Subject: hand-cranked yarn ball winder

We supply knitting shops. Most of their better yarn comes in skeins, which have to be wound before use. We want a hand-cranked yarn ball winder for the home, with a table clamp and a guide for the yarn. It should turn a 100 g skein, up to 200 m long, into a ball about 100 mm across that sits on a flat foot and feeds from its centre. At one turn of the handle a second, this should take ten minutes at most. With 2 N of drag on the yarn, the hand should not have to push with more than 12 N.

It must fit tables 15 to 45 mm thick, some with only 40 mm of overhang before the apron. It must stay put while winding and leave no marks. People will do the clamp up as hard as bare fingers can, and leave it so for weeks.

Set up, it may be 250 mm long, reach 220 mm above the table's top and 100 mm below it, and weigh 350 g. Whatever reaches out for the yarn or hangs below the table must swing aside by hand for packing.

Expect rough use: yarn that snags at 5 N, 30 N on the handle when something jams, a 20 N knock at the top, and a tight ball pulled off with 50 N. None of these should break it. It will live in dry rooms full of wool lint, so an owner with ordinary screwdrivers must be able to reach the moving parts.

We expect to sell 100,000 a year. The maker moulds household plastics and bends wire. His moulds can have one side slide at most, and assembly is by hand with small bench presses.

**Design reasoning**

## What the hand and the yarn ask

The ball must be cross-wound, or it will not stand or feed from its centre. So the yarn has to travel along the core as well as round it.

| Way to cross the yarn | What it needs | Verdict |
|---|---|---|
| Spinning core, guide moving to and fro | a reversing cam and track with about 70 mm of stroke, open to lint | too much mechanism |
| Arm swinging round a still core | an arm passing outside a 100 mm ball, with yarn threaded through its shaft | awkward to thread, and in the way of the finished ball |
| Tilted bobbin swung round past a still guide | two gear pairs | chosen |

A loop laid square to the orbit's axis crosses a tilted ball over a length of diameter × tan(tilt). At 35° and 100 mm that is 70 mm, which fits the bobbin's 80 mm of free length. At 45° it would be 100 mm and run off the end.

## Gearing the orbit and the spin

Each orbit must lay its loop beside the last, so the bobbin also turns slowly on its own axle. A bobbin left to creep by friction would follow the yarn's drag and wind unevenly. Instead, a head gear of 73 teeth is carried round a fixed pinion of 10, and turns once in 7.3 orbits. The pattern repeats only after 73 loops. A whole-number ratio would pile loops on the same few paths.

The crank drives the orbit through bevel gears of 35 and 12 teeth, 2.92 orbits a turn. On a full ball an orbit takes up about 0.39 m of yarn, since the spin adds to the wrap. With a crank throw of 49 mm and an assumed 80% efficiency, the hand pushes 2 N × 390 × 2.92 / (2π × 49) / 0.8 = 9 N on average. The tilted ball takes up yarn unevenly, so the push peaks higher in each orbit. Four orbits a turn would need over 12 N. On the bare bobbin an orbit still takes 0.15 m, or 0.44 m a turn.

A round belt is the alternative to the bevels. With 30 N on the knob, the orbit's shaft carries 30 × 49 × 12/35 = 504 N mm. On a 15 mm pulley that is a 67 N difference in belt tension, on top of a preload that the plastic bearings would carry all the time.

## Stacking the head over the drive

The crank runs 33 mm above the table, so its gear, 23 mm in radius, clears the table by 10 mm. The knob dips below the table's top, so the crank's arm stands beyond the edge. The spindle leans 8° toward the guide. The two head axes cross 125 mm above the table, and the bobbin's top reaches 196 mm at its highest.

The carrier turns on the spindle and in a collar of the cover. Its cup flares 38°, more than the 35° tilt, so it draws from the mould along its stem. Only the axle's slanted hole is drilled. A 20 N knock at the bobbin's top puts 126 N on the head gear's upper bearing. That bends the axle to 126 × 15.3 / 16.3 = 118 MPa where it steps down to 5.5 mm, modest for cold-headed steel.

Two bayonet tabs hold the bobbin after a 45° twist. A pull on the ball passes through them, the platter, the axle's washer, screw and head, the carrier, the fixed pinion's hub and its screw to the spindle's head under the base.

## Gripping the table

About 0.6 N m of finger torque on an M6 wing nut gives 600 / (0.3 × 6) = 330 N. The pad's centre lies 27.5 mm from the screw, so the clamp's back must carry 9.1 N m.

| Clamp | Size at that moment | Verdict |
|---|---|---|
| Moulded C-frame | at 10 MPa, safe against creep, a section of 20 × 16.5 mm all round a 45 mm opening | bulky, and cannot fold |
| Hooked steel rod with sliding jaw | 5.3 mm wire at 620 MPa | chosen, in hardened bolt steel |

The rod's short leg turns in the base, so it swings aside. Two fins butt on the table's edge and stop the body from twisting.

## Leading the yarn

The guide is one 3 mm wire with an open coil, so the yarn is laid in and not threaded. A spring lifts its leg against a ramp that wedges it on a stop; pushed over the ramp, it folds 90°. Its eye has about 23 mm to the platter's sweep. A 5 N snag bends it by an estimated 17 mm.

## Pieces and processes

| Piece | Material | Process and what it asks |
|---|---|---|
| Base | ABS | moulded; crank bearings and rod bore all run along x, for one slide |
| Cover | PP | moulded; slot open downward, to drop over the crank |
| Carrier | ABS | moulded, axle hole drilled |
| Platter, bobbin, knob | PP | moulded without slides |
| Jaw | glass-filled nylon (PA6-GF30) | moulded along its sleeve |
| Crank gear, head gear | acetal | precision moulded |
| Drive pinion | PA6 | precision moulded; a plastic unlike the crank gear's |
| Fixed pinion | zinc alloy ZP3 | die-cast, with its hexagon and bore cored |
| Spindle, axle | C10C steel, plated | cold headed, knurled, tapped |
| Crank, guide | stainless 304 | bent from rod and wire |
| Guide spring | stainless 304 | coiled |
| Clamp rod | 23MnB4 steel, nickel plated | drilled, thread rolled, bent, hardened |
| Pad | rubber | die-cut from adhesive sheet |

Bought: five tapping screws, M2.5 and M3 screws, washers, wing nut, two spring pins, two push-on rings and four rubber feet.

## Order of assembly

1. Press the spindle into the base from below, and drop the drive pinion on.
2. Push in and pin the clamp rod. Fit the guide, spring, washer and ring.
3. Fit the knob to the crank. Hold the crank gear in mesh, slide the crank through and pin it.
4. Fit the cover and drive the five screws from below; the fifth is the folded guide's stop.
5. Press the axle into the carrier. Add the head gear and slide the fixed pinion into mesh.
6. Set this head on the spindle and screw the pinion down. Add platter, washer and screw.
7. Add the feet, then pad, jaw, washer and wing nut. Twist the bobbin in.

## Check against the brief

| Target | Verdict |
|---|---|
| 100 g ball, flat foot, centre feed | to be tested with several yarns |
| 200 m in 10 min | met: under 8 min even at the bare bobbin's rate |
| 12 N at the hand | 9 N worked out as an average; the peak in each orbit still to be worked out, and efficiency to be tested |
| Tables 15 to 45 mm | met: the nut keeps its full thread at both ends |
| 40 mm overhang | met: the jaw reaches 27 mm in |
| Stays put | missed on thick tables: see below. On others to be tested: with the grip central on the pad, a downward push of 12 N lifts the nose with 0.8 N m, against 330 N × 5 mm = 1.7 N m |
| No marks | rubber above and below, but bare ABS fins at the edge; to be tested on soft varnish |
| Clamp left tight | missed: see below |
| 250 long, 220 above, 100 below | met: 220, 196 and 84 mm |
| 350 g | estimated 291 g before the changes below, which add steel; to be weighed with them |
| Swings aside | met: the guide turns 90°, and so does the rod with its jaw set to an opening of about 33 mm; at other settings the jaw may meet the housing sooner |
| 5 N snag | no lasting bend expected in hard-drawn wire; to be tested |
| 30 N on a jammed handle | missed in one case: see below |
| 20 N knock, 50 N pull | the axle sees 118 MPa in the knock; whole head to be tested |
| Cleaning | met: cross-head screws free platter, head and cover in turn |
| 100,000 a year, one slide, bench assembly | met: pieces are moulded, cast, headed, bent, coiled or die-cut; the base's cross bores share one slide; small presses seat spindle, axle and two spring pins |

The weak spots, which we accept save where a change is named:

- **Jaw.** In ABS it would bear an estimated 340 N, hardly more than the load, and would creep when left tight, so it is moulded in glass-filled nylon. But nothing limits the wing nut, and the jaw's section must still be worked out for weeks under the most that strong fingers can put on it. The table of pieces and the model that follows still have the old jaw section, clamp rod, feet by the table's edge and head gear, and the model must not be released until all four are changed.
- **Grip near the edge.** The pad's centre is only 5 mm inside the nearest feet. Tightened hard on a thick table, the nose is expected to lift by up to 1 mm. A 30 N push on the knob or a 50 N pull on the ball can lift it too. A rubber strip along the floor's outer edge, further out than the pad, must replace the two feet by the table's edge; its hold on a 45 mm table, and on rounded edges, has to be worked out and tested.
- **Clamp rod.** On tables over about 40 mm, the bending falls on the thread's core, at 850 MPa. A class 10.9 steel has little in hand there: about 10% more pull bends it for good, and strong fingers can give that. The rod must be made thicker, and its bore in the ABS base worked out against creep, for the same force as the jaw.
- **Head gear's teeth.** If the head gear seizes on its axle and the knob is forced with 30 N, the fixed pinion's teeth see an estimated 82 MPa. PA6 would allow only 60, so the pinion is die-cast in zinc, which yields only at about 200 MPa. The head gear's acetal teeth are estimated to see about as much and would give first, so they must be made thicker or longer, and worked out for the same force.
- **Head gear's end play.** It is 0.3 mm, but tolerances move it by about 0.25 mm either way. Less play would bind some copies.
- **Guide.** Cranked backward, only the ramp holds it, and a hard snag may fold it. The ramp's hold must be worked out for 5 N, and the ramp made steeper or the spring stiffer if it gives way.

design.py (build123d, millimetres) builds the pieces and their assembly, and ends with product, the parts list, where each made piece names the folder of its shop programs. Its other words: bodies: what moves as one, the first standing still; joins: how the copies of a body hold; joints: a tree, each at 0 in the pose drawn; holds_by: the pair that keeps a setting, or hand, or load; stops: copies that meet at the end of a range; couples: gears, screws, belts and cables; followers: pushed along until they touch; springs: their two ends; order: each copy with the way it comes from, and how far; show: about six seconds of the product at work; stands: false if it is held, hung or bolted down; mounted: what a wall, door or bench holds; comes_out: pulls right out; planet: wheels on a carrier; yearly: how many are made in a year; spec: the ratings, loads, sizes and flows of such a product; turn: leaves its place by turning. Part 1 of 2:

FILE: design.py
"""Hand-cranked yarn ball winder with table clamp and yarn guide."""

from math import acos, atan, atan2, cos, degrees, pi, radians, sin, tan

from build123d import *


# Heights count from the table's top, x from where the crank's axis meets the spindle's.
WALL, DRAFT, END_CHAMFER = 2, 0.6, 0.4
PLAY, MESH_PLAY, SLIP, KNURL_GRIP = 0.2, 0.15, 0.1, 0.05  # running fits, those that set the fine mesh, sliding fits, knurled fits
LAND = 5  # the straight part of a moulded bore
CRANK_Z, LEAN, TILT = 33, 8, 35  # the spindle leans toward the guide, the bobbin tilts from the spindle
ON_BASE = (Align.CENTER, Align.CENTER, Align.MIN)
ALONG_X, DOWN = Rot(0, 90, 0), Rot(180, 0, 0)

# Cover
RIM_Z, SKIRT_DRAFT, EDGE_R, BLEND_R = 27.5, 3, 2.5, 1.5
NOSE_X, TAIL_X, CORNER_R = -42.5, 71.5, 20
COVER_W, NOSE_R, TAIL_R, FLANK_R, FLANK_X = 95, 160, 200, 280, 28  # width and bow of the sides
CROWN_X, CROWN_Z, CROWN_ALONG, CROWN_ACROSS = 14, 43.3, 420, 190
TOWER_Z, TOWER_FOOT_R, TOWER_TOP_R, TOWER_H = 36, 40, 23.5, 29
RECESS_R, RECESS_H, COLLAR_BORE, COLLAR_H = 19.6, 1.5, 13.5, 7
TAB_W, TAB_T, PORT_D = 9, 4, 7  # the base's tab in the skirt, and the hole between them that the crank passes

# Base
FLOOR_Z, CREASE_Z, TUB_DRAFT, LIP_H = 2.5, 18.5, 7, 1.7
TUB_X0, TUB_X1, TUB_W, TUB_R = -32, 42.5, 56, 4
FIN_Y, FIN_T, FIN_DROP, FIN_TIP_X, FIN_ROOT_X = 21, 2.6, 4.5, 47.5, 54
FOOT_D, FOOT_H, RING_D, RING_H = 7, 2, 9.6, 1.3
FEET = [(x, y) for x in (-14, 35) for y in (-21, 21)]
WEB_X, WEB_T, WEB_W, WEB_Z, RIB_Y, RIB_Z, RIB_T = 26, 3, 22, 30, 9, 24.5, 1.4  # a hollow pedestal carries the crank and the clamp rod
BEARING_W, INNER_L, OUTER_X, OUTER_L = 9.4, 9, 60, 6  # the crank's two closed bearings
THRUST_Y, THRUST_W, THRUST_Z, THRUST_GAP = 10, 2.5, 36, 0.3  # two ribs before the crank gear take a push on the knob
SCREW_D, SCREW_L, SCREW_HEAD_D, PILOT_D, CLEAR_D, WELL_D, BOSS_D = 2.9, 9.5, 5.5, 2.3, 3.3, 6.4, 6
SCREWS = [(x, y * side, z) for x, y, z in ((61, 13, 26), (-4, 20, 45)) for side in (-1, 1)]  # the deep pair
SEAT_T, SPIGOT_H = 2.5, 1.5  # under the screws' heads; the deep pair's cups centre the cover's tower
BLOCK_W, BLOCK_H, NOTCH_X, NOTCH_Z, NOTCH_L = 9, 12, -26, 6.5, 4.5

# Gears
PRESSURE_ANGLE, BACKLASH = 20, 0.25
DRIVE_MODULE, PINION_TEETH, CRANK_TEETH, DRIVE_SHIFT = 1.25, 12, 35, 0.35
SPIN_MODULE, FIXED_TEETH, HEAD_TEETH, SPIN_SHIFT = 0.8, 10, 73, 0.4
GEAR_FRONT, GEAR_TOE, GEAR_BACK, GEAR_R, FACE_R, HUB_D, HUB_END = 8.2, 8.7, 15.3, 23, 13, 12, WEB_X - 0.15  # crank gear, from the apex
PINION_TOE, PINION_HEEL, SLEEVE_D = 18, 23, 9.4  # drive pinion, below the apex
HEX_AF, HEX_Z, HEX_L = 8, -7, 8
SPINDLE_D, SEAT_D, SEAT_L, SPINDLE_HEAD_D, PIN_HEAD_H, TIP_AF, TIP_L = 5, 5.3, 6, 8, 1.5, 4.2, 4.3  # spindle
FIXED_Z, FIXED_HUB_D, FIXED_HUB_H, FIXED_H, END_PLAY = 1.7, 11, 4, 11.5, 0.5  # fixed pinion, above the tower
SPINDLE_TAP, AXLE_TAP = (2.5, 0.45, 5.5), (3, 0.5, 6.5)  # M2.5 and M3: diameter, pitch, depth
PINION_SCREW, AXLE_SCREW = (2.5, 12, 5, 2.1), (3, 6, 5.6, 2.4)  # ISO 7045: diameter, length, head's diameter and height

# Head: z along the bobbin from where its axis meets the spindle's
APEX_H = 63.5  # above the tower
NECK_R, NECK_Z, NECK_TOP = 19, -0.9, 16
NECK_FLOOR_T, STEM_D = 3.3, 13.3
CUP_FLOOR, CUP_RIM, CUP_R, CUP_FLARE, CUP_FLOOR_T = -53, -28, 32.5, 38, 2.5
POST_D, HUB_Z, BOSS_POCKET_D = 11, -42, 4.4  # the axle's boss
AXLE_HEAD_D, AXLE_SEAT_D, AXLE_D, AXLE_TOP_D, AXLE_PLAY = 10, 6.5, 6, 5.5, 0.3  # head, seat, two journals and the platter's end play
HEAD_HEEL, HEAD_FACE, DRUM_R, QUILL_D, QUILL_LAND, KEY_W, SCAR_GAP = -48.5, 5, 11.5, 11.5, 2.8, 2.4, 0.4  # head gear
PLATTER_R, PLATTER_Z, PLATTER_TOP = 58.5, -31, -9
STEPS, STEP_R, STEP_PITCH, STEP_H, BROW_Z = 7, 25.5, 4.55, 0.5, -23
SOCKET_R, SOCKET_Z = 20.3, -19.5
STAYS, STAY_T, STAY_H = 6, 1.3, 12  # ribs between the platter's hub and socket
SLOT_W, SLOT_R = 10, 22.6
TWIST, LUG_W, LUG_R, LUG_H, LUG_PLAY = 45, 8.5, 22, 2, 0.25  # bayonet
CATCH_D, CATCH_AT, CATCH_BITE, LUG_CREST, LUG_LEAD = 3, 35, 0.35, 5, 30
AXLE_WASHER = (3.2, 9, 0.8)  # ISO 7093
BOBBIN_R, BOBBIN_TOP, BOBBIN_WALL, DISH_H, SLIT_W, SLIT_H = 19.9, 70.5, 1.6, 7, 1, 3.5

# Crank and knob
CRANK_D, ARM_X, THROW, CRANK_BEND = 6, 81.5, 49, 7
KNOB_X, KNOB_L, KNOB_R, KNOB_EDGE_R, KNOB_BORE, FLUTES, FLUTE_R, FLUTE_H = 85, 28, 9.6, 0.7, 12.6, 6, 3.5, 1.4
KNOB_WEB, LEG_END = 17, 106
PIN_D, PIN_L, PIN_X = 2, 12, 19.5

# Clamp
ROD_D, ROD_X, ROD_Z, ROD_BEND, TABLE = 5.3, 57.5, 14, 6.5, 83  # TABLE: the rod's end below the table's top
ROD_END_X, ROD_PIN_X, POCKET_X, POCKET_D = 20, 24.5, 46.5, 5
THREAD_D, THREAD_PITCH, THREAD_L = 6, 1, 48  # M6 x 1 - 6g, rolled up from the wire
JAW_Z, JAW_REACH, JAW_W, JAW_TIP_W, JAW_SLEEVE_D, JAW_BORE = -35.5, 42, 24, 17, 11, 6.1
JAW_UP, JAW_DOWN, JAW_HEEL, JAW_R = 9, 24.5, 3, 5
GUSSET_L, GUSSET_H, GUSSET_TIP_H, GUSSET_FLAT, GUSSET_ROOT_R = 40, 20, 7.5, 19.5, 1
SWING = (-92, 90)  # the rod swings aside for packing, until the jaw meets the base
JAW_WAIST, JAW_CORE_W = -10, 3.2  # where the bore is narrowest, and the gap between the webs
JAW_FLARE = 2.5  # above the plate the bore opens at this angle, so that the cocked rod bears along it and not on the rim
FENCE_X, FENCE_T, FENCE_W, RIDGES, RIDGE_X, RIDGE_PITCH = -6, 2.6, 21, 4, -10, 1.8
PAD_X, PAD_L, PAD_W, PAD_R, PAD_T, PAD_SEAT = -27.5, 16, 14, 1, 1.5, 0.6
TOE_IN = 3  # the pad comes flat on the table as jaw and rod give
WASHER_T, JAW_TRAVEL = 1.6, (-22, 26)  # from where the nut drops off to the thread's end: tables of 8 to 50 mm

# Yarn guide: the yarn pulls it against its stop, and it folds the other way, away from the head
WIRE_D, GUIDE_AT, FOLD = 3, (-25, -10, 6), 90
GUIDE_SKEW = 20  # the leg points this far to the back
GUIDE_REACH, GUIDE_H, GUIDE_BEND = 86, 122, 4.5
COIL_R, COIL_PITCH, COIL_TURNS, TAIL_L = 4.8, 4.2, 1.5, 26
STOP_R = 13.5  # the folded leg stops on the head of the screw in the notch, this far from the pivot
PIVOT_L, PIVOT_BOSS_D, PIVOT_TOP, CEILING_Z, RECESS_GAP = 42.5, 8, 37, 10.5, 0.7  # the upright pivot and its boss
CAM_R, CAM_LIFT, RAMP = 6.5, 1.2, 30  # the rib that holds the guide out
SPRING_WIRE, SPRING_D, SPRING_COILS, SPRING_L, SPRING_FREE, SPRING_WASHER_T = 0.9, 6.4, 4, 8.5, 11, 0.5

ORBIT, JAW_SWING = 7, -10
CRANK_TURN = (ORBIT * PINION_TEETH - 3 * 360) / CRANK_TEETH  # in mesh
SPIN = -90 + 8.5 * 360 / HEAD_TEETH  # in mesh

DRIVE = Pos(0, 0, CRANK_Z) * Rot(0, -LEAN, 0)
TOWER = DRIVE * Pos(0, 0, TOWER_H)
HEAD = Pos(0, 0, APEX_H) * Rot(TILT, 0, 0)
DRUM_Z = HUB_Z + WALL
SPIGOT_Z = DRUM_Z + 0.5  # the platter rests on the stem's top, and its hub ends clear of the gear
SEAT_Z, TAB_X = -PINION_HEEL, TAIL_X - 0.4
RINGS = [STEP_R + k * STEP_PITCH for k in range(STEPS)]
BROW_R = RINGS[-1]
BOBBIN_TOP_R = BOBBIN_R - (BOBBIN_TOP - SOCKET_Z) * tan(radians(DRAFT))
AXLE_TOP, SPINDLE_TOP = SOCKET_Z + AXLE_PLAY, TOWER_H + FIXED_Z + FIXED_HUB_H
PIVOT = Pos(*GUIDE_AT[:2]) * Rot(0, 0, -GUIDE_SKEW)  # the leg lies along -x, and folds to -y
STOP_AT = tuple((PIVOT * Pos((WIRE_D + SCREW_HEAD_D) / 2, -STOP_R, GUIDE_AT[2])).position)
ON_JAW = Pos(PAD_X, 0, PAD_SEAT) * Rot(0, TOE_IN, 0)


def level(z):
    return Plane.XY.offset(z)


def turned(*profile):
    """A solid of revolution about z, through (r, z)."""
    with BuildPart() as part:
        with BuildSketch(Plane.XZ):
            Polygon(*profile, align=None)
        revolve()
    return part.part


def post(d, z0, z1, taper=0):
    """A round post from z0 to z1, d across at z0; it narrows by taper degrees."""
    return turned((0, z0), (d / 2, z0), (d / 2 - abs(z1 - z0) * tan(radians(taper)), z1), (0, z1))


def ring(bore, outside, thickness):
    return turned((bore / 2, 0), (outside / 2, 0), (outside / 2, thickness), (bore / 2, thickness))


def tapped_hole(d, pitch, depth):
    """A blind tapped hole, down from z = 0, with the drill's run-out."""
    core, floor = (d - pitch) / 2, -depth - 4 * pitch
    return turned((0, 0), (d / 2, 0), (d / 2, -depth), (core, -depth), (core, floor), (0, floor - 0.6 * core))


def bevel_teeth(teeth, mate, module, shaft_angle, shift, toe, heel):
    """Straight bevel teeth with their apex at the origin, from z = toe to heel; one tooth lies on +x."""
    alpha, sigma = radians(PRESSURE_ANGLE), radians(shaft_angle)
    cone = atan2(sin(sigma), mate / teeth + cos(sigma))
    length, pitch_r = module * teeth / 2 / sin(cone), module * teeth / 2 / cos(cone)
    thickness = module * (pi / 2 + 2 * shift * tan(alpha)) - (BACKLASH if teeth > mate else 0)
    root, tip = module * (shift - 1.3), module * (shift + 1)

    def flank(height, side, tooth, z):
        roll = acos(min(1, pitch_r * cos(alpha) / (pitch_r + height)))
        half = (thickness / 2 / pitch_r + tan(alpha) - alpha - tan(roll) + roll) / cos(cone)
        r, a = abs(z) * tan(cone + atan(height / length)), 2 * pi * tooth / teeth + side * half
        return r * cos(a), r * sin(a)

    with BuildPart() as part:
        for z in (toe, heel):
            with BuildSketch(level(z)):
                with BuildLine():
                    for k in range(teeth):
                        for side in (-1, 1):
                            ThreePointArc(*[flank(h, side, k, z) for h in (root, (root + 2 * tip) / 3, tip)])
                        Line(flank(tip, -1, k, z), flank(tip, 1, k, z))
                        Line(flank(root, 1, k, z), flank(root, -1, k + 1, z))
                make_face()
        loft(ruled=True)
    return part.part


def plan(inset):
    """The housing's outline: four bowed sides with round corners."""
    with BuildSketch() as outline:
        with Locations((NOSE_X + NOSE_R, 0)):
            Circle(NOSE_R - inset)
        with Locations(Pos(TAIL_X - TAIL_R, 0) * Rot(0, 0, 180)):
            Circle(TAIL_R - inset, mode=Mode.INTERSECT)
        for side in (-1, 1):
            with Locations((FLANK_X, side * (FLANK_R - COVER_W / 2))):
                Circle(FLANK_R - inset, mode=Mode.INTERSECT)
        fillet(outline.vertices(), CORNER_R - inset)
    return outline.sketch


def hood(inset):
    """The cover's crowned lid with its tower; with an inset, the room under it."""
    with BuildPart() as part:
        for z in (RIM_Z, CROWN_Z + 1):
            with BuildSketch(level(z)):
                add(plan(inset + (z - RIM_Z) * tan(radians(SKIRT_DRAFT))))
        loft()
        crown = Plane((CROWN_X, 0, CROWN_Z - CROWN_ALONG), x_dir=(0, 1, 0), z_dir=(3, 0, 1))
        with BuildSketch(crown):
            with Locations((0, CROWN_ALONG - CROWN_ACROSS)):
                Circle(CROWN_ACROSS - inset)
        revolve(axis=Axis(crown.origin, (0, 1, 0)), revolution_arc=35, mode=Mode.INTERSECT)
        fillet(part.faces().sort_by(Axis.Z)[-1].edges(), max(EDGE_R - inset, 1))
        with BuildSketch(level(TOWER_Z)):
            Circle(TOWER_FOOT_R - 1.2 * inset)
        with BuildSketch(Plane(TOWER).offset(-(RECESS_H + inset) if inset else 0)):
            Circle(TOWER_TOP_R)
        loft()
        fillet(part.edges(Select.NEW), BLEND_R)
        fillet(part.faces().filter_by(GeomType.PLANE).sort_by(Axis.Z)[-1].edges(), BLEND_R)
    return part.part


def crank_slot():
    """The slot in the cover's skirt for the crank and the base's tab."""
    with BuildPart() as part:
        with BuildSketch(Plane.YZ.offset(TAIL_X - 2 * WALL)):
            with Locations((0, CRANK_Z)):
                Circle(PORT_D / 2)
                Trapezoid(TAB_W + 0.6, CRANK_Z - RIM_Z + 1, 88, align=(Align.CENTER, Align.MAX))
        extrude(amount=TAIL_X)
    return part.part


def make_cover():
    with BuildPart() as fittings:
        for x, y, z in SCREWS:
            with Locations((x, y)):
                add(post(BOSS_D, z + SEAT_T, z + SEAT_T + 20, -DRAFT))
        with Locations(TOWER):
            add(post(COLLAR_BORE + 3, -COLLAR_H, -RECESS_H, -LEAN - 2))
        add(hood(WALL / 2), mode=Mode.INTERSECT)
    with BuildPart() as cover:
        add(hood(0))
        add(hood(WALL), mode=Mode.SUBTRACT)
        add(fittings)
        with Locations(TOWER):  # seat of the carrier's neck, and bearing of its stem
            add(post(2 * RECESS_R, -RECESS_H, 1, -LEAN - 2), mode=Mode.SUBTRACT)
            add(post(COLLAR_BORE, 0, -COLLAR_H), mode=Mode.SUBTRACT)
        with Locations(*[(x, y, z + SEAT_T) for x, y, z in SCREWS]):
            add(post(PILOT_D, 0, SCREW_L - 0.5), mode=Mode.SUBTRACT)
        add(crank_slot(), mode=Mode.SUBTRACT)
    return cover.part


def tub(inset):
    """The base's tub, flare and lip; with an inset, the room in them."""
    lift, spread = LIP_H * inset / WALL, (CREASE_Z - FLOOR_Z) * tan(radians(TUB_DRAFT))
    with BuildPart() as part:
        for z, grow in ((FLOOR_Z + inset, -inset), (CREASE_Z + lift, spread - inset)):
            with BuildSketch(level(z)):
                with Locations(((TUB_X0 + TUB_X1) / 2, 0)):
                    RectangleRounded(TUB_X1 - TUB_X0 + 2 * grow, TUB_W + 2 * grow, TUB_R + grow)
        for z, more in ((RIM_Z + lift, 0), (CROWN_Z + 7, 0) if inset else (RIM_Z + LIP_H, 0.1)):
            with BuildSketch(level(z)):
                add(plan(WALL + 0.3 + inset + more))
        loft(ruled=True)
        fillet(part.edges().group_by(Axis.Z)[0], BLEND_R - inset / 4)
    return part.part


def guide_recess(grow):
    """The room under the base's nose in which the guide swings; its back wall is the stop."""
    edge = WIRE_D / 2 + grow
    with BuildPart() as part:
        with BuildSketch(level(CEILING_Z + grow)):
            with Locations(PIVOT * Pos(edge + RECESS_GAP, edge)):
                Rectangle(TUB_W / 3, TUB_W / 2, align=Align.MAX)
            with Locations((0, WALL - TUB_W / 2 - grow)):  # the side wall stays, down to the notch
                Rectangle(TUB_W * 2, TUB_W, align=(Align.CENTER, Align.MAX), mode=Mode.SUBTRACT)
        extrude(amount=-CEILING_Z - grow, taper=-DRAFT)
    return part.part


def guide_cam():
    """The curved rib that the spring pulls the guide against: its ramp wedges the leg against the stop, and its flat holds the folded leg by friction."""
    slope, flat = tan(radians(RAMP)), GUIDE_AT[2] + WIRE_D / 2 - CAM_LIFT
    seat = GUIDE_AT[2] + WIRE_D / 2 / cos(radians(RAMP))
    with BuildPart() as part:
        with BuildSketch(Plane.YZ.offset(WIRE_D)):
            Polygon((WALL, seat + WALL * slope), (WALL, CEILING_Z + 1), (-2 * CAM_R, CEILING_Z + 1), (-2 * CAM_R, flat), ((flat - seat) / slope, flat), align=None)
        extrude(amount=-2 * CAM_R)
        add(post(2 * CAM_R, flat, CEILING_Z + 1, -DRAFT), mode=Mode.INTERSECT)
        add(post(2 * GUIDE_BEND, flat, CEILING_Z + 1, DRAFT), mode=Mode.SUBTRACT)
    return PIVOT * part.part


def pedestal_room(grow):
    """The hollow under the crank's inner bearing, open downward."""
    with BuildPart() as part:
        with BuildSketch(level(WEB_Z - WALL + grow)):
            with Locations((WEB_X + WEB_T - grow, 0)):
                Rectangle(INNER_L - WEB_T - WALL + 2 * grow, WEB_W - 2 * (WALL - grow), align=(Align.MIN, Align.CENTER))
        extrude(amount=-WEB_Z, taper=-DRAFT)
    return part.part


def crank_bore():
    """Both bearings of the crank, in line, and the wider hole through the tab."""
    return Pos(0, 0, CRANK_Z) * ALONG_X * (post(CRANK_D + PLAY, WEB_X - 1, TAIL_X) + post(PORT_D, OUTER_X + OUTER_L + 0.5, 2 * TAIL_X))

def make_base():
    top = CRANK_Z + BEARING_W / 2
    with BuildPart() as bearings:
        with BuildSketch(level(top)):
            for x, length, width in ((WEB_X, INNER_L, WEB_W), (OUTER_X, OUTER_L, BEARING_W)):
                with Locations((x, 0)):
                    Rectangle(length, width, align=(Align.MIN, Align.CENTER))
        extrude(amount=-top, taper=-DRAFT)
        with BuildSketch(Plane.YZ) as outline:
            Trapezoid(BEARING_W + 2 * top * tan(radians(2)), top, 88, align=(Align.CENTER, Align.MIN))
            fillet(outline.vertices().group_by(Axis.Y)[-1], BEARING_W / 2 - 1)
            Rectangle(COVER_W, 2 * WEB_Z)
        extrude(amount=TAIL_X, mode=Mode.INTERSECT)
    with BuildPart() as fittings:
        add(bearings)
        add(guide_recess(WALL))
        for x, y, z in SCREWS:
            with Locations((x, y)):
                add(post(WELL_D + 3.2, z + SEAT_T + SPIGOT_H * (z > CRANK_Z), 0, -DRAFT))
        with Locations(GUIDE_AT[:2]):
            add(post(PIVOT_BOSS_D, PIVOT_TOP, 0, -DRAFT))
        with Locations(STOP_AT):
            add(post(BOSS_D, SCREW_L + 0.5, 0, -DRAFT))
        with Locations((NOTCH_X + NOTCH_L + WALL / 2, STOP_AT[1] + WELL_D / 2 + WALL, NOTCH_Z + WALL)):  # wall behind the notch
            Box(TUB_W / 4, TUB_W / 4, NOTCH_Z + WALL, align=Align.MAX)
        with Locations(DRIVE):  # seat of the spindle
            add(post(SPINDLE_HEAD_D + WALL, SEAT_Z, -CRANK_Z, -LEAN - 1))
        with BuildSketch(level(THRUST_Z)):  # thrust ribs, rooted in the deep screws' posts
            (x, y, _), face = SCREWS[-1], GEAR_FRONT - THRUST_GAP
            Polygon((face, THRUST_Y), (face, THRUST_Y + THRUST_W), (x, y + THRUST_W / 2), (x, y - THRUST_W / 2), align=None)
            mirror(about=Plane.XZ)
        extrude(amount=-THRUST_Z, taper=-DRAFT)
        with BuildSketch(level(RIB_Z)):
            with Locations(*[(WEB_X + WEB_T, side * RIB_Y) for side in (-1, 1)]):
                Rectangle(TUB_X1 - WEB_X - WALL, RIB_T, align=(Align.MIN, Align.CENTER))
            with Locations(GUIDE_AT[:2]):  # these steady the guide's boss
                Rectangle(RIB_T, 2 * COVER_W)
                Rectangle(TUB_W / 3, RIB_T, align=(Align.MAX, Align.CENTER))
        extrude(amount=-RIB_Z, taper=-DRAFT)
        with BuildSketch(level(CREASE_Z)):  # carries the clamp's pull to the side walls
            with Locations((WEB_X + WEB_T / 2, 0)):
                Rectangle(RIB_T, COVER_W)
        extrude(amount=-CREASE_Z, taper=-DRAFT)
        add(tub(WALL / 2), mode=Mode.INTERSECT)
    with BuildPart() as base:
        add(tub(0))
        add(tub(WALL), mode=Mode.SUBTRACT)
        add(fittings)
        with BuildSketch(level(RIM_Z)):  # tab under the crank
            with Locations((TAB_X, 0)):
                Rectangle(TAB_T, TAB_W, align=(Align.MAX, Align.CENTER))
        extrude(amount=CRANK_Z - RIM_Z, taper=2)
        add(crank_bore(), mode=Mode.SUBTRACT)
        add(pedestal_room(0), mode=Mode.SUBTRACT)
        with BuildPart(mode=Mode.PRIVATE) as outside:
            for side in (-1, 1):  # fins that butt on the table's edge
                for z, x, t in ((-FIN_DROP, FIN_TIP_X, FIN_T), (CREASE_Z + 4, FIN_ROOT_X, FIN_T + 0.6)):
                    with BuildSketch(level(z)):
                        with Locations((x, side * FIN_Y)):
                            Rectangle(x - TUB_X1 + (z - FLOOR_Z) * tan(radians(1)), t, align=(Align.MAX, Align.CENTER))
                loft()
            with BuildSketch(level(ROD_Z - BLOCK_W / 2)):  # block round the clamp rod
                with Locations((TUB_X1, 0)):
                    Rectangle(ROD_X - ROD_BEND - TUB_X1 - PLAY, BLOCK_W, align=(Align.MIN, Align.CENTER))
            extrude(amount=BLOCK_H, taper=-1)
            add(tub(WALL / 2), mode=Mode.SUBTRACT)
        add(outside)
        with Locations((POCKET_X, 0)):
            add(post(POCKET_D, CREASE_Z, RIM_Z, -DRAFT), mode=Mode.SUBTRACT)
        with BuildSketch(Plane.YZ.offset(WEB_X - 1)):
            with Locations((0, ROD_Z)):
                Circle((ROD_D + PLAY) / 2)
        extrude(amount=ROD_X - WEB_X, mode=Mode.SUBTRACT)
        with Locations(*FEET):
            add(post(RING_D, FLOOR_Z, FLOOR_Z - RING_H, 25))
            add(post(FOOT_D + 0.3, 0, FOOT_H), mode=Mode.SUBTRACT)
        for x, y, z in SCREWS:
            with Locations((x, y)):
                add(post(WELL_D, z, 0, -DRAFT), mode=Mode.SUBTRACT)
                add(post(CLEAR_D, z, z + SEAT_T), mode=Mode.SUBTRACT)
                add(post(BOSS_D + SLIP, z + SEAT_T, z + SEAT_T + SPIGOT_H, -15), mode=Mode.SUBTRACT)
        with Locations(DRIVE):  # the spindle is pressed in from below, up to its head
            add(post(SEAT_D - KNURL_GRIP, SEAT_Z, -CRANK_Z), mode=Mode.SUBTRACT)
            add(post(SPINDLE_HEAD_D + PLAY, SEAT_Z - SEAT_L, -CRANK_Z, -LEAN - 1), mode=Mode.SUBTRACT)
        add(guide_recess(0), mode=Mode.SUBTRACT)
        add(guide_cam() & guide_recess(WALL / 4))
        with BuildSketch(Plane.XZ.offset(-STOP_AT[1])):  # notch in the corner
            Polygon((TUB_X0 - 2, NOTCH_Z), (NOTCH_X, NOTCH_Z), (NOTCH_X + NOTCH_L, FLOOR_Z), (TUB_X0 - 2, FLOOR_Z), align=None)
        extrude(amount=TUB_W / 4, mode=Mode.SUBTRACT)
        with Locations(STOP_AT):  # boss of the stop screw
            add(post(WELL_D, 0, -STOP_AT[2], -DRAFT), mode=Mode.SUBTRACT)
            add(post(BOSS_D, 0, CEILING_Z - STOP_AT[2] + WALL / 2, -DRAFT))
            add(post(PILOT_D, 0, SCREW_L + 0.5), mode=Mode.SUBTRACT)
        with Locations(GUIDE_AT[:2]):  # bearing of the guide
            add(post(WIRE_D + 1.2, CEILING_Z, 0, -DRAFT), mode=Mode.SUBTRACT)
            add(post(WIRE_D + PLAY, 0, PIVOT_TOP), mode=Mode.SUBTRACT)
    return base.part


def make_crank():
    with BuildPart() as crank:
        with BuildLine():
            FilletPolyline((GEAR_FRONT, 0, 0), (ARM_X, 0, 0), (ARM_X, 0, -THROW), (LEG_END, 0, -THROW), radius=CRANK_BEND)
        with BuildSketch(Plane.YZ.offset(GEAR_FRONT)):
            Circle(CRANK_D / 2)
        sweep()
        with Locations((PIN_X, 0, 0)):
            Cylinder(PIN_D / 2, PIN_L, mode=Mode.SUBTRACT)
    return crank.part


def make_knob():
    with BuildPart() as knob:
        with BuildSketch() as lobes:
            Circle(KNOB_R)
            with PolarLocations(KNOB_R + FLUTE_R - FLUTE_H, FLUTES):
                Circle(FLUTE_R, mode=Mode.SUBTRACT)
            fillet(lobes.vertices(), 1.5)
        with BuildSketch(level(KNOB_L)):
            add(lobes.sketch.scale(0.96))
        loft()
        fillet(knob.edges().group_by(Axis.Z)[-1], KNOB_EDGE_R)
        add(post(KNOB_BORE, KNOB_WEB, KNOB_L, -DRAFT), mode=Mode.SUBTRACT)  # room for the push nut
        add(post(KNOB_BORE + 1, 0, KNOB_WEB - WALL, DRAFT), mode=Mode.SUBTRACT)
        add(post(CRANK_D + 3.4, KNOB_WEB - WALL, ARM_X + CRANK_BEND - KNOB_X, DRAFT))
        add(post(CRANK_D + PLAY, KNOB_WEB, 0, -DRAFT), mode=Mode.SUBTRACT)
    return knob.part


def make_crank_gear():
    web = GEAR_FRONT + 2.5
    with BuildPart() as gear:
        add(bevel_teeth(CRANK_TEETH, PINION_TEETH, DRIVE_MODULE, 90 - LEAN, -DRIVE_SHIFT, GEAR_TOE, GEAR_BACK))
        add(turned((0, GEAR_FRONT - 1), (GEAR_R - 0.2, GEAR_FRONT - 1), (GEAR_R, GEAR_BACK), (GEAR_R - 1.5, GEAR_BACK), (GEAR_R - 9.5, web), (0, web)), mode=Mode.INTERSECT)
        add(post(2 * FACE_R, GEAR_FRONT, GEAR_TOE))  # this face and the hub's end take the crank's thrust
        add(post(HUB_D, web, HUB_END, DRAFT))
        add(post(CRANK_D + SLIP, 0, HUB_END), mode=Mode.SUBTRACT)
        for side, end in ((-1, 0), (1, HUB_END)):  # the bore opens from its land toward both ends
            add(post(CRANK_D + SLIP, (GEAR_FRONT + HUB_END + side * LAND) / 2, end, -DRAFT), mode=Mode.SUBTRACT)
        with Locations((0, 0, PIN_X)):
            Cylinder(PIN_D / 2, HUB_D, rotation=(0, 90, 0), mode=Mode.SUBTRACT)
    return gear.part


def make_drive_pinion():
    with BuildPart() as pinion:
        add(bevel_teeth(PINION_TEETH, CRANK_TEETH, DRIVE_MODULE, 90 - LEAN, DRIVE_SHIFT, -PINION_TOE, -PINION_HEEL))
        add(post(SLEEVE_D, -PINION_TOE, HEX_Z, DRAFT))
        with BuildSketch(level(HEX_Z)):
            RegularPolygon(HEX_AF / 2 - SLIP, 6, major_radius=False)
        extrude(amount=HEX_L, taper=DRAFT)
        add(post(HEX_AF - 1, HEX_Z + HEX_L, -PINION_HEEL, -30), mode=Mode.INTERSECT)  # lead-in
        add(post(SPINDLE_D + PLAY, -PINION_HEEL, HEX_Z), mode=Mode.SUBTRACT)
        add(post(SPINDLE_D + 2 * PLAY, LAND - PINION_HEEL, HEX_Z + HEX_L, -DRAFT), mode=Mode.SUBTRACT)
    return pinion.part


def pin_profile(head_d, foot, *steps):
    """A headed pin: the head below foot, then steps (d, end) that each cone down to the next."""
    r = head_d / 2
    points = [(0, foot - PIN_HEAD_H), (r - 0.3, foot - PIN_HEAD_H), (r, foot - PIN_HEAD_H + 0.3), (r, foot)]
    for d, end in steps:
        points += [(d / 2, foot), (d / 2, end - 0.6)]
        foot = end
    return [*points, (d / 2 - 0.2, end), (0, end)]


SPINDLE_PROFILE = pin_profile(SPINDLE_HEAD_D, SEAT_Z - SEAT_L, (SEAT_D, SEAT_Z - 0.2), (SPINDLE_D, SPINDLE_TOP))
AXLE_PROFILE = pin_profile(AXLE_HEAD_D, CUP_FLOOR, (AXLE_SEAT_D, HUB_Z - 0.2), (AXLE_D, HUB_Z + QUILL_LAND + 1), (AXLE_TOP_D, AXLE_TOP))


def make_spindle():  # knurled above its head; the hexagon keys the fixed pinion
    with BuildPart() as spindle:
        add(turned(*SPINDLE_PROFILE))
        with BuildSketch(level(SPINDLE_TOP)):
            Circle(SPINDLE_D)
            RegularPolygon(TIP_AF / 2, 6, major_radius=False, mode=Mode.SUBTRACT)
        extrude(amount=-TIP_L, mode=Mode.SUBTRACT)
        add(Pos(0, 0, SPINDLE_TOP) * tapped_hole(*SPINDLE_TAP), mode=Mode.SUBTRACT)
    return spindle.part


def make_fixed_pinion():  # its hub holds the carrier down
    foot = FIXED_Z - APEX_H
    with BuildPart() as pinion:
        add(bevel_teeth(FIXED_TEETH, HEAD_TEETH, SPIN_MODULE, TILT, SPIN_SHIFT, foot + FIXED_H, foot + FIXED_HUB_H))
        add(post(FIXED_HUB_D, foot, foot + FIXED_HUB_H, 2))
        with BuildSketch(level(foot)):
            RegularPolygon((TIP_AF + SLIP) / 2, 6, major_radius=False)
        extrude(amount=FIXED_HUB_H, mode=Mode.SUBTRACT)
        add(post(PINION_SCREW[0] + PLAY, foot + FIXED_H, foot, -DRAFT), mode=Mode.SUBTRACT)
    return pinion.part


def boss_pocket():
    """Cores the back of the axle's boss, from inside the cup."""
    floor = (HEAD * Pos(0, WALL, CUP_FLOOR + WALL + 1)).position + (0, 1, 0)
    return Pos(floor) * post(BOSS_POCKET_D, 0, POST_D, -1) - HEAD * post(POST_D, CUP_FLOOR, HUB_Z + POST_D)


def make_carrier(drilled=True):
    stem_z, flare = HEX_Z - TOWER_H, -CUP_FLARE
    with BuildPart() as boss:  # the axle's seat; its back is filled in along the draw
        for z in (CUP_FLOOR, HUB_Z):
            back = 0.4 + (z - CUP_FLOOR) * tan(radians(CUP_FLARE))
            with BuildSketch(level(z)):
                with Locations((0, back / 2)):
                    SlotCenterToCenter(back, POST_D + back / 20, rotation=90)
        loft()
        add(post(POST_D + 1, HUB_Z - 1, CUP_FLOOR, flare), mode=Mode.INTERSECT)
    with BuildPart() as carrier:
        add(post(2 * NECK_R, NECK_Z, NECK_TOP, -1))
        with Locations(HEAD):  # the cup flares more than it tilts
            add(post(2 * CUP_R, CUP_FLOOR, CUP_RIM, flare))
            add(post(2 * CUP_R - 1.2, CUP_FLOOR + CUP_FLOOR_T, 0, flare), mode=Mode.SUBTRACT)
            add(post(POST_D + 1.2, HUB_Z, CUP_FLOOR + 1, flare))  # hollow cone that carries the boss and the head gear
            add(post(POST_D, HUB_Z - CUP_FLOOR_T, CUP_FLOOR, flare), mode=Mode.SUBTRACT)
            add(boss)
        add(boss_pocket(), mode=Mode.SUBTRACT)
        add(post(2 * (NECK_R - WALL), NECK_Z + NECK_FLOOR_T, APEX_H, -1), mode=Mode.SUBTRACT)
        add(post(FIXED_HUB_D + 0.4, FIXED_Z - END_PLAY, NECK_Z + NECK_FLOOR_T, -5), mode=Mode.SUBTRACT)  # centres the pinion until it is on the spindle
        add(post(STEM_D, NECK_Z, stem_z, DRAFT))
        add(post(HEX_AF - 1, stem_z + HEX_L, -COLLAR_H, DRAFT), mode=Mode.SUBTRACT)
        add(post(SPINDLE_D + MESH_PLAY, stem_z, FIXED_Z), mode=Mode.SUBTRACT)
        with BuildSketch(level(stem_z)):
            RegularPolygon(HEX_AF / 2, 6, major_radius=False)
        extrude(amount=HEX_L, taper=DRAFT, mode=Mode.SUBTRACT)
        if drilled:  # in place of a slanted core pin
            add(HEAD * post(AXLE_SEAT_D - KNURL_GRIP, HUB_Z, CUP_FLOOR), mode=Mode.SUBTRACT)
    return carrier.part


def make_axle():  # knurled above its head; the platter's screw seats its washer on the top
    with BuildPart() as axle:
        add(turned(*AXLE_PROFILE))
        add(Pos(0, 0, AXLE_TOP) * tapped_hole(*AXLE_TAP), mode=Mode.SUBTRACT)
    return axle.part


def quill(grow):
    """The head gear's stem, with two grooves for the platter's ridges; grown, the socket for it."""
    with BuildPart() as part:
        add(post(QUILL_D + 2 * grow, DRUM_Z, SOCKET_Z - WALL, DRAFT))
        with BuildSketch(level(SOCKET_Z)):
            with PolarLocations(QUILL_D / 2, 2):
                Rectangle(KEY_W - 2 * grow, KEY_W - 2 * grow)
        extrude(dir=(0, 0, -1), amount=SOCKET_Z - DRUM_Z, taper=DRAFT, mode=Mode.SUBTRACT)
    return part.part


def make_head_gear():
    toe = HEAD_HEEL + HEAD_FACE
    with BuildPart() as gear:
        add(bevel_teeth(HEAD_TEETH, FIXED_TEETH, SPIN_MODULE, TILT, -SPIN_SHIFT, toe, HEAD_HEEL))
        add(post(2 * DRUM_R, toe, DRUM_Z, 15))
        add(quill(0))
        add(post(SPIN_MODULE * HEAD_TEETH - 8, HEAD_HEEL, toe - WALL, TILT), mode=Mode.SUBTRACT)
        add(post(2 * (DRUM_R - 1.5), toe - WALL, HUB_Z, 15), mode=Mode.SUBTRACT)
        add(post(AXLE_D + MESH_PLAY, HUB_Z, HUB_Z + QUILL_LAND), mode=Mode.SUBTRACT)  # a land at each end of the stem
        add(post(AXLE_D + MESH_PLAY, HUB_Z + QUILL_LAND, SOCKET_Z - WALL - QUILL_LAND, DRAFT), mode=Mode.SUBTRACT)
        add(post(AXLE_TOP_D + MESH_PLAY, HUB_Z, SOCKET_Z), mode=Mode.SUBTRACT)
    return gear.part


def bayonet():
    """The platter's two entry slots, and the windows under its ledges."""
    half = degrees(SLOT_W / 2 / SOCKET_R)
    with BuildPart() as part:
        with BuildSketch(Plane.XZ):
            with Locations((SOCKET_R - 1, SOCKET_Z + LUG_H + LUG_PLAY)):
                Rectangle(SLOT_R - SOCKET_R + 1, 6, align=(Align.MIN, Align.MAX))
        revolve(revolution_arc=TWIST + half - 1.5)
        with BuildSketch(level(SOCKET_Z - 4)):
            with Locations((SOCKET_R - 2, 0)):
                Rectangle(SLOT_R - SOCKET_R + 2, SLOT_W, align=(Align.MIN, Align.CENTER))
        extrude(amount=PLATTER_TOP - SOCKET_Z + 5, taper=DRAFT)
        add(part.part.rotate(Axis.Z, 180))
    return part.part


def dome(r):
    """The height of the platter's top at radius r."""
    share = (r - STEP_R + STEP_PITCH) / STEPS / STEP_PITCH
    return PLATTER_TOP + (BROW_Z - PLATTER_TOP) * share * (0.7 + 0.3 * share)


def make_platter():
    neck = SOCKET_R + WALL
    with BuildPart() as platter:
        with BuildSketch(Plane.XZ):
            with BuildLine():
                Polyline((0, SOCKET_Z), (SOCKET_R, SOCKET_Z), (SOCKET_R + 0.1, PLATTER_TOP), (neck, PLATTER_TOP), (neck + 0.2, PLATTER_TOP - STEP_H),
                         *[p for r in RINGS for p in ((r - 0.2, dome(r) + STEP_H), (r, dome(r)))])
                TangentArc((PLATTER_R, PLATTER_Z), (BROW_R, BROW_Z), tangent=(-0.03, 1))
                Line((PLATTER_R, PLATTER_Z), (PLATTER_R - WALL, PLATTER_Z))
                TangentArc((PLATTER_R - WALL, PLATTER_Z), (BROW_R - 1, BROW_Z - 1.7), tangent=(-0.03, 1))
                ThreePointArc((BROW_R - 1, BROW_Z - 1.7), (RINGS[3], dome(RINGS[3]) - WALL), (neck + 0.1, dome(neck) - WALL))
                Polyline((neck + 0.1, dome(neck) - WALL), (neck, SOCKET_Z - WALL), (0, SOCKET_Z - WALL), (0, SOCKET_Z))
            make_face()
        revolve()
        add(post(QUILL_D + 2 * WALL, SOCKET_Z - WALL, SPIGOT_Z, DRAFT))  # hub with two ridges
        with BuildPart(mode=Mode.PRIVATE) as stays:
            with BuildSketch(level(SOCKET_Z - WALL)):
                with PolarLocations(SOCKET_R / 2, STAYS, start_angle=30):
                    Rectangle(SOCKET_R - 2, STAY_T)
            extrude(amount=-STAY_H, taper=DRAFT)
            add(turned((0, SOCKET_Z - WALL), (SOCKET_R - 1.5, SOCKET_Z - WALL), (QUILL_D / 2 + 1, SOCKET_Z - WALL - STAY_H), (0, SOCKET_Z - WALL - STAY_H)), mode=Mode.INTERSECT)
        add(stays)
        add(quill(SLIP), mode=Mode.SUBTRACT)
        with Locations((0, 0, SOCKET_Z - WALL)):  # clears the gate's scar on the gear's stem
            Box(KEY_W, QUILL_D - 1, 2 * SCAR_GAP, mode=Mode.SUBTRACT)
        add(post(AXLE_TOP_D + 2 * PLAY, DRUM_Z, SOCKET_Z), mode=Mode.SUBTRACT)
        add(bayonet(), mode=Mode.SUBTRACT)  # windows
        with PolarLocations(LUG_R - CATCH_BITE + CATCH_D / 2, 2, start_angle=CATCH_AT):  # the bobbin goes oval to click past these posts
            add(post(CATCH_D, SOCKET_Z, dome(neck) - WALL / 2, -DRAFT))
    return platter.part


def slits():
    """The two slits in the bobbin's rim that hold the yarn's tail."""
    with BuildPart() as part:
        with BuildSketch(Plane.YZ):
            with Locations((0, BOBBIN_TOP)):
                Trapezoid(SLIT_W + 0.4, SLIT_H, 87, rotation=180, align=(Align.CENTER, Align.MIN))
        extrude(amount=BOBBIN_R, both=True)
    return part.part

def make_bobbin():
    bore_r, dish, lead = BOBBIN_TOP_R - BOBBIN_WALL, BOBBIN_TOP - DISH_H, tan(radians(LUG_LEAD))
    point = LUG_R + LUG_CREST / 2 * lead - 0.15
    with BuildPart() as bobbin:
        with BuildSketch(Plane.XZ):
            with BuildLine():
                Polyline((bore_r, BOBBIN_TOP - 2.2), (BOBBIN_R - BOBBIN_WALL, SOCKET_Z), (BOBBIN_R, SOCKET_Z), (BOBBIN_TOP_R, BOBBIN_TOP), (bore_r, BOBBIN_TOP))
                TangentArc((0, dish), (bore_r, BOBBIN_TOP), tangent=(1, 0))
                Line((0, dish), (0, dish - BOBBIN_WALL))
                TangentArc((0, dish - BOBBIN_WALL), (bore_r, BOBBIN_TOP - 2.2), tangent=(1, 0))
            make_face()
        revolve()
        fillet(bobbin.edges().group_by(Axis.Z)[-1], 0.7)
        add(slits(), mode=Mode.SUBTRACT)
        with BuildSketch(level(SOCKET_Z)):  # bayonet tabs, ramped at both ends for the catches
            Circle(LUG_R)
            Circle(BOBBIN_R - 1, mode=Mode.SUBTRACT)
            Rectangle(2 * SLOT_R, LUG_W, mode=Mode.INTERSECT)
            Polygon((point, 0), (0, point / lead), (-point, 0), (0, -point / lead), align=None, mode=Mode.INTERSECT)
        extrude(amount=LUG_H)
    return bobbin.part


def make_clamp_rod():
    with BuildPart() as rod:
        with BuildLine():
            FilletPolyline((ROD_END_X, 0, ROD_Z), (ROD_X, 0, ROD_Z), (ROD_X, 0, -TABLE), radius=ROD_BEND)
        with BuildSketch(Plane((ROD_END_X, 0, ROD_Z), z_dir=(1, 0, 0))):
            Circle(ROD_D / 2)
        sweep()
        with Locations((ROD_X, 0, -TABLE)):
            Cylinder(THREAD_D / 2, THREAD_L, align=ON_BASE)
        with Locations((ROD_PIN_X, 0, ROD_Z)):
            Cylinder(PIN_D / 2, PIN_L, mode=Mode.SUBTRACT)
    return rod.part


def make_jaw():
    tip = -JAW_REACH
    with BuildPart() as jaw:
        with BuildSketch():
            with Locations((-GUSSET_L, 0)):
                Rectangle(GUSSET_L, JAW_SLEEVE_D - 0.2, align=(Align.MIN, Align.CENTER))
        extrude(amount=-GUSSET_H, taper=DRAFT)
        with BuildSketch(level(-WALL)):  # cored to two webs
            with Locations((-(GUSSET_L + JAW_SLEEVE_D / 2) / 2, 0)):
                SlotOverall(GUSSET_L - JAW_SLEEVE_D / 2 - 2 * WALL, JAW_CORE_W)
        extrude(amount=-GUSSET_H, taper=-DRAFT, mode=Mode.SUBTRACT)
        with BuildSketch(Plane.XZ):
            Polygon((-GUSSET_L, -GUSSET_TIP_H), (-GUSSET_L, -GUSSET_H), (-GUSSET_FLAT, -GUSSET_H), align=None)
        extrude(amount=JAW_W, both=True, mode=Mode.SUBTRACT)
        with BuildSketch() as plate:
            Polygon((tip, -JAW_TIP_W / 2), (JAW_HEEL, -JAW_W / 2), (JAW_HEEL, JAW_W / 2), (tip, JAW_TIP_W / 2), align=None)
            fillet(plate.vertices(), JAW_R)
        extrude(amount=-WALL)
        add(post(JAW_SLEEVE_D, 0, JAW_UP, DRAFT))
        add(post(JAW_SLEEVE_D, 0, -JAW_DOWN, DRAFT))
        fillet(jaw.edges().filter_by_position(Axis.Z, -GUSSET_H - 0.1, -GUSSET_H + 0.1).filter_by(GeomType.CIRCLE).sort_by(SortBy.RADIUS)[-1], GUSSET_ROOT_R)
        with BuildSketch():  # fence
            with Locations((FENCE_X, 0)):
                Rectangle(FENCE_T, FENCE_W)
        extrude(amount=JAW_UP, taper=DRAFT)
        with BuildSketch(Plane(ON_JAW)):  # the pad's seat
            RectangleRounded(PAD_L + 2, PAD_W + 2, 1.5)
        extrude(dir=(0, 0, -1), amount=PAD_SEAT + 1)
        with BuildSketch():  # grip ridges
            with Locations(*[(RIDGE_X - k * RIDGE_PITCH, 0) for k in range(RIDGES)]):
                Rectangle(0.8, PAD_W + 2)
        extrude(amount=PAD_SEAT)
        add(post(JAW_BORE, JAW_WAIST, 0, -DRAFT), mode=Mode.SUBTRACT)
        add(post(JAW_BORE - 2 * JAW_WAIST * tan(radians(DRAFT)), 0, JAW_UP, -JAW_FLARE), mode=Mode.SUBTRACT)
        add(post(JAW_BORE, JAW_WAIST, -JAW_DOWN, -DRAFT), mode=Mode.SUBTRACT)
    return jaw.part


def make_pad():
    with BuildPart() as pad:
        with BuildSketch():
            RectangleRounded(PAD_L, PAD_W, PAD_R)
        extrude(amount=PAD_T)
    return pad.part


def make_yarn_guide():
    x, y = -GUIDE_REACH * cos(radians(GUIDE_SKEW)), GUIDE_REACH * sin(radians(GUIDE_SKEW))
    with BuildPart() as guide:
        with BuildLine():
            FilletPolyline((0, 0, PIVOT_L), (0, 0, 0), (x, y, 0), (x, y, GUIDE_H), radius=GUIDE_BEND)
        with BuildSketch(level(PIVOT_L)):
            Circle(WIRE_D / 2)
        sweep()
        with BuildLine():
            coil = add(Helix(COIL_PITCH, COIL_PITCH * COIL_TURNS, COIL_R, lefthand=True, mode=Mode.PRIVATE).moved(
                Plane((x, y + COIL_R, GUIDE_H), x_dir=(0, -1, 0), z_dir=(1, 0, 0)).location)).edge()
        with BuildSketch(Plane(coil @ 0, z_dir=coil % 0)):
            Circle(WIRE_D / 2)
        sweep(is_frenet=True)
        with BuildSketch(Plane(coil @ 1, z_dir=coil % 1)):
            Circle(WIRE_D / 2)
        extrude(amount=TAIL_L)
    return guide.part


def make_guide_spring():
    return ring(SPRING_D - 2 * SPRING_WIRE, SPRING_D, SPRING_L)


# Bought parts
def make_screw(d, length, head_d, head_h, point=0.3):
    """A pan-head screw; a tapping screw has a long point."""
    with BuildPart() as screw:
        add(turned((0, -length), (d / 2 - point / 2, -length), (d / 2, point - length), (d / 2, 0),
                   (head_d / 2, 0), (head_d / 2, head_h - 1), (head_d / 2 - 1, head_h), (0, head_h)))
        with Locations((0, 0, head_h)):  # cross recess
            Box(d, 0.7, head_h, mode=Mode.SUBTRACT)
            Box(0.7, d, head_h, mode=Mode.SUBTRACT)
    return screw.part


def make_wing_nut():
    with BuildPart() as nut:
        with BuildSketch(Plane.XZ) as wings:
            Polygon((3.5, 0.5), (5, 0.5), (8.8, 3.2), (11.4, 7.2), (8, 10), (3.5, 4.5), align=None)
            fillet(wings.vertices().sort_by(Axis.X)[-3:], 1)
            mirror(about=Plane.YZ)
        extrude(amount=1, both=True)
        add(post(10.5, 0, 4.5, 12))
        add(post(THREAD_D, 0, 11), mode=Mode.SUBTRACT)
    return nut.part


def make_push_nut(shaft):
    r = shaft / 2
    return turned((r, 0.8), (r + 1.5, 0), (r + 2.5, 0), (r + 2.5, 0.25), (r + 1.6, 0.25), (r, 1.1))


ON_TABLE = Pos(0, 0, TABLE)
AT_CRANK = ON_TABLE * Pos(0, 0, CRANK_Z) * Rot(CRANK_TURN, 0, 0)
AT_CARRIER = ON_TABLE * TOWER * Rot(0, 0, ORBIT)
AT_PINION = AT_CARRIER * Rot(0, 0, 90)
AT_AXLE = AT_CARRIER * HEAD
AT_PLATTER = AT_AXLE * Rot(0, 0, SPIN)
AT_JAW = ON_TABLE * Pos(ROD_X, 0, JAW_Z) * Rot(0, 0, JAW_SWING)
AT_GUIDE = ON_TABLE * Pos(GUIDE_AT)
AT_SPRING = ON_TABLE * Pos(*GUIDE_AT[:2], PIVOT_TOP)
UP_SPINDLE, UP_AXLE, UP_ARM = (Plane(at).z_dir for at in (AT_CARRIER, AT_AXLE, AT_CRANK))

if __name__ == "__main__":
    screw, pin, foot = make_screw(SCREW_D, SCREW_L, SCREW_HEAD_D, 2.4, 2.3), post(PIN_D, -PIN_L / 2, PIN_L / 2), post(FOOT_D, 0, -FOOT_H, 15)
    assembly = Compound(children=[
        ON_TABLE * make_base(),  # Base-1
        ON_TABLE * make_cover(),  # Cover-1
        *[ON_TABLE * Pos(at) * DOWN * screw for at in (*SCREWS, STOP_AT)],  # Screw
        *[ON_TABLE * Pos(x, y, FOOT_H) * foot for x, y in FEET],  # Foot
        AT_PINION * Pos(0, 0, -TOWER_H) * make_spindle(),  # Spindle-1
        AT_PINION * Pos(0, 0, APEX_H) * make_fixed_pinion(),  # Fixed pinion-1
        AT_PINION * Pos(0, 0, FIXED_Z + FIXED_H) * make_screw(*PINION_SCREW),  # Pinion screw-1
        AT_CRANK * make_crank(),  # Crank-1
        AT_CRANK * DOWN * ALONG_X * make_crank_gear(),  # Crank gear-1
        AT_CRANK * Pos(PIN_X, 0, 0) * pin,  # Pin-1
        AT_CRANK * Pos(KNOB_X, 0, -THROW) * ALONG_X * make_knob(),  # Knob-1
        AT_CRANK * Pos(KNOB_X + KNOB_WEB + PLAY, 0, -THROW) * ALONG_X * make_push_nut(CRANK_D),  # Push nut-1
        AT_CARRIER * Pos(0, 0, -TOWER_H) * make_drive_pinion(),  # Drive pinion-1
        AT_CARRIER * make_carrier(),  # Carrier-1
        AT_AXLE * make_axle(),  # Axle-1
        AT_PLATTER * make_head_gear(),  # Head gear-1
        AT_PLATTER * make_platter(),  # Platter-1
        AT_AXLE * Pos(0, 0, AXLE_TOP) * ring(*AXLE_WASHER),  # Axle washer-1
        AT_AXLE * Pos(0, 0, AXLE_TOP + AXLE_WASHER[2]) * make_screw(*AXLE_SCREW),  # Axle screw-1
        AT_PLATTER * Rot(0, 0, TWIST) * make_bobbin(),  # Bobbin-1
        ON_TABLE * make_clamp_rod(),  # Clamp rod-1
        ON_TABLE * Pos(ROD_PIN_X, 0, ROD_Z) * pin,  # Pin-2
        AT_JAW * make_jaw(),  # Jaw-1
        AT_JAW * ON_JAW * make_pad(),  # Pad-1
        AT_JAW * Pos(0, 0, -JAW_DOWN) * DOWN * ring(6.4, 12, WASHER_T),  # Washer-1
        ON_TABLE * Pos(ROD_X, 0, JAW_Z - JAW_DOWN - WASHER_T) * DOWN * make_wing_nut(),  # Wing nut-1
        AT_GUIDE * make_yarn_guide(),  # Yarn guide-1
        AT_SPRING * make_guide_spring(),  # Guide spring-1
        AT_SPRING * Pos(0, 0, SPRING_L) * ring(3.2, 7, SPRING_WASHER_T),  # Guide washer-1
        AT_SPRING * Pos(0, 0, SPRING_L + SPRING_WASHER_T) * make_push_nut(WIRE_D),  # Guide ring-1
    ])

WHITE, GREY = "#e9e8ee plastic", "#858ea3 plastic"
product = {
    "name": "Yarn ball winder",
    "yearly": 100000,
    "pieces": {
        "Base": {"folder": "base", "material": "ABS", "finish": GREY},
        "Cover": {"folder": "cover", "material": "PP", "finish": WHITE},
        "Carrier": {"folder": "carrier", "material": "ABS", "finish": GREY},
        "Platter": {"folder": "platter", "material": "PP", "finish": WHITE},
        "Bobbin": {"folder": "bobbin", "material": "PP", "finish": WHITE},
        "Knob": {"folder": "knob", "material": "PP", "finish": GREY},
        "Jaw": {"folder": "jaw", "material": "PA6-GF30", "finish": GREY},
        "Crank gear": {"folder": "crank_gear", "material": "acetal (POM)", "finish": "white plastic"},
        "Head gear": {"folder": "head_gear", "material": "acetal (POM)", "finish": "white plastic"},
        "Drive pinion": {"folder": "drive_pinion", "material": "PA6", "finish": "white plastic"},
        "Fixed pinion": {"folder": "fixed_pinion", "material": "zinc alloy ZP3", "finish": "zinc steel"},  # a bare casting, which looks like zinc-plated steel
        **{name: {"folder": name.lower(), "material": "cold-heading steel C10C", "finish": finish,
                  "threads": [{"male": False, "d": d, "pitch": pitch, "from": [0, 0, top], "to": [0, 0, top - depth]}]}
           for name, finish, top, (d, pitch, depth) in (("Spindle", "nickel", SPINDLE_TOP, SPINDLE_TAP), ("Axle", "zinc steel", AXLE_TOP, AXLE_TAP))},
        "Crank": {"folder": "crank", "material": "stainless steel 304", "finish": "stainless steel"},
        "Yarn guide": {"folder": "yarn_guide", "material": "stainless steel 304", "finish": "stainless steel"},
        "Guide spring": {"folder": "guide_spring", "material": "stainless steel 304", "finish": "stainless steel"},
        "Clamp rod": {"folder": "clamp_rod", "material": "bolt steel 23MnB4", "finish": "nickel",
                      "threads": [{"male": True, "d": THREAD_D, "pitch": THREAD_PITCH, "from": [ROD_X, 0, -TABLE], "to": [ROD_X, 0, THREAD_L - TABLE]}]},
        "Pad": {"folder": "pad", "material": "rubber", "finish": "black rubber"},
        "Screw": {"bought": "TAPPING 2.9x9.5"},
        "Foot": {"bought": "FOOT 7x2"},
        "Washer": {"bought": "ISO7089 M6"},
        "Pinion screw": {"bought": "ISO7045 M2.5x12"},
        "Axle screw": {"bought": "ISO7045 M3x6"},
        "Axle washer": {"bought": "large plain washer ISO 7093, 3.2 x 9 x 0.8", "material": "steel", "finish": "zinc steel"},
        "Guide washer": {"bought": "ISO7089 M3"},
        "Pin": {"bought": "spring pin ISO 8752, 2 x 12", "material": "spring steel", "finish": "blackened steel"},
        **{name: {"bought": f"self-locking push-on retaining clip, type ZA, {d} x {d + 5} x 0.25", "material": "spring steel", "finish": "blackened steel"}
           for name, d in (("Push nut", CRANK_D), ("Guide ring", WIRE_D))},
        "Wing nut": {"bought": "cold-formed wing nut M6, American form, light series, 23 mm span", "material": "steel", "finish": "zinc steel",
                     "threads": [{"male": False, "d": THREAD_D, "pitch": THREAD_PITCH, "from": [0, 0, 0], "to": [0, 0, 4.5]}]},
    },
    "bodies": {  # the washers of guide and jaw lie loose, and turn with either neighbour
        "frame": ["Base-1"],
        "crank": ["Crank-1", "Crank gear-1", "Pin-1", "Push nut-1"],
        "knob": ["Knob-1"],
        "carrier": ["Carrier-1", "Drive pinion-1", "Axle-1", "Axle washer-1", "Axle screw-1"],
        "platter": ["Head gear-1", "Platter-1", "Bobbin-1"],
        "guide": ["Yarn guide-1", "Guide washer-1", "Guide ring-1"],
        "rod": ["Clamp rod-1", "Pin-2"],
        "jaw": ["Jaw-1", "Pad-1", "Washer-1"],
        "nut": ["Wing nut-1"],
    },
    "joins": [
        ["Spindle-1", "Base-1", "press"], ["Axle-1", "Carrier-1", "press"],  # knurls, whose crests stand proud of the drawn seats
        ["Pin-1", "Crank-1", "press"], ["Pin-1", "Crank gear-1", "press"], ["Pin-2", "Clamp rod-1", "press"],  # slotted pins, drawn as sprung shut
        ["Push nut-1", "Crank-1", "clamp"], ["Guide ring-1", "Yarn guide-1", "clamp"],
        ["Bobbin-1", "Platter-1", "snap"],  # a bayonet: the user twists it 45 degrees past two catches and lifts it out
        ["Pad-1", "Jaw-1", "glue"],
        *[[f"Foot-{n}", "Base-1", "glue"] for n in (1, 2, 3, 4)],
    ],
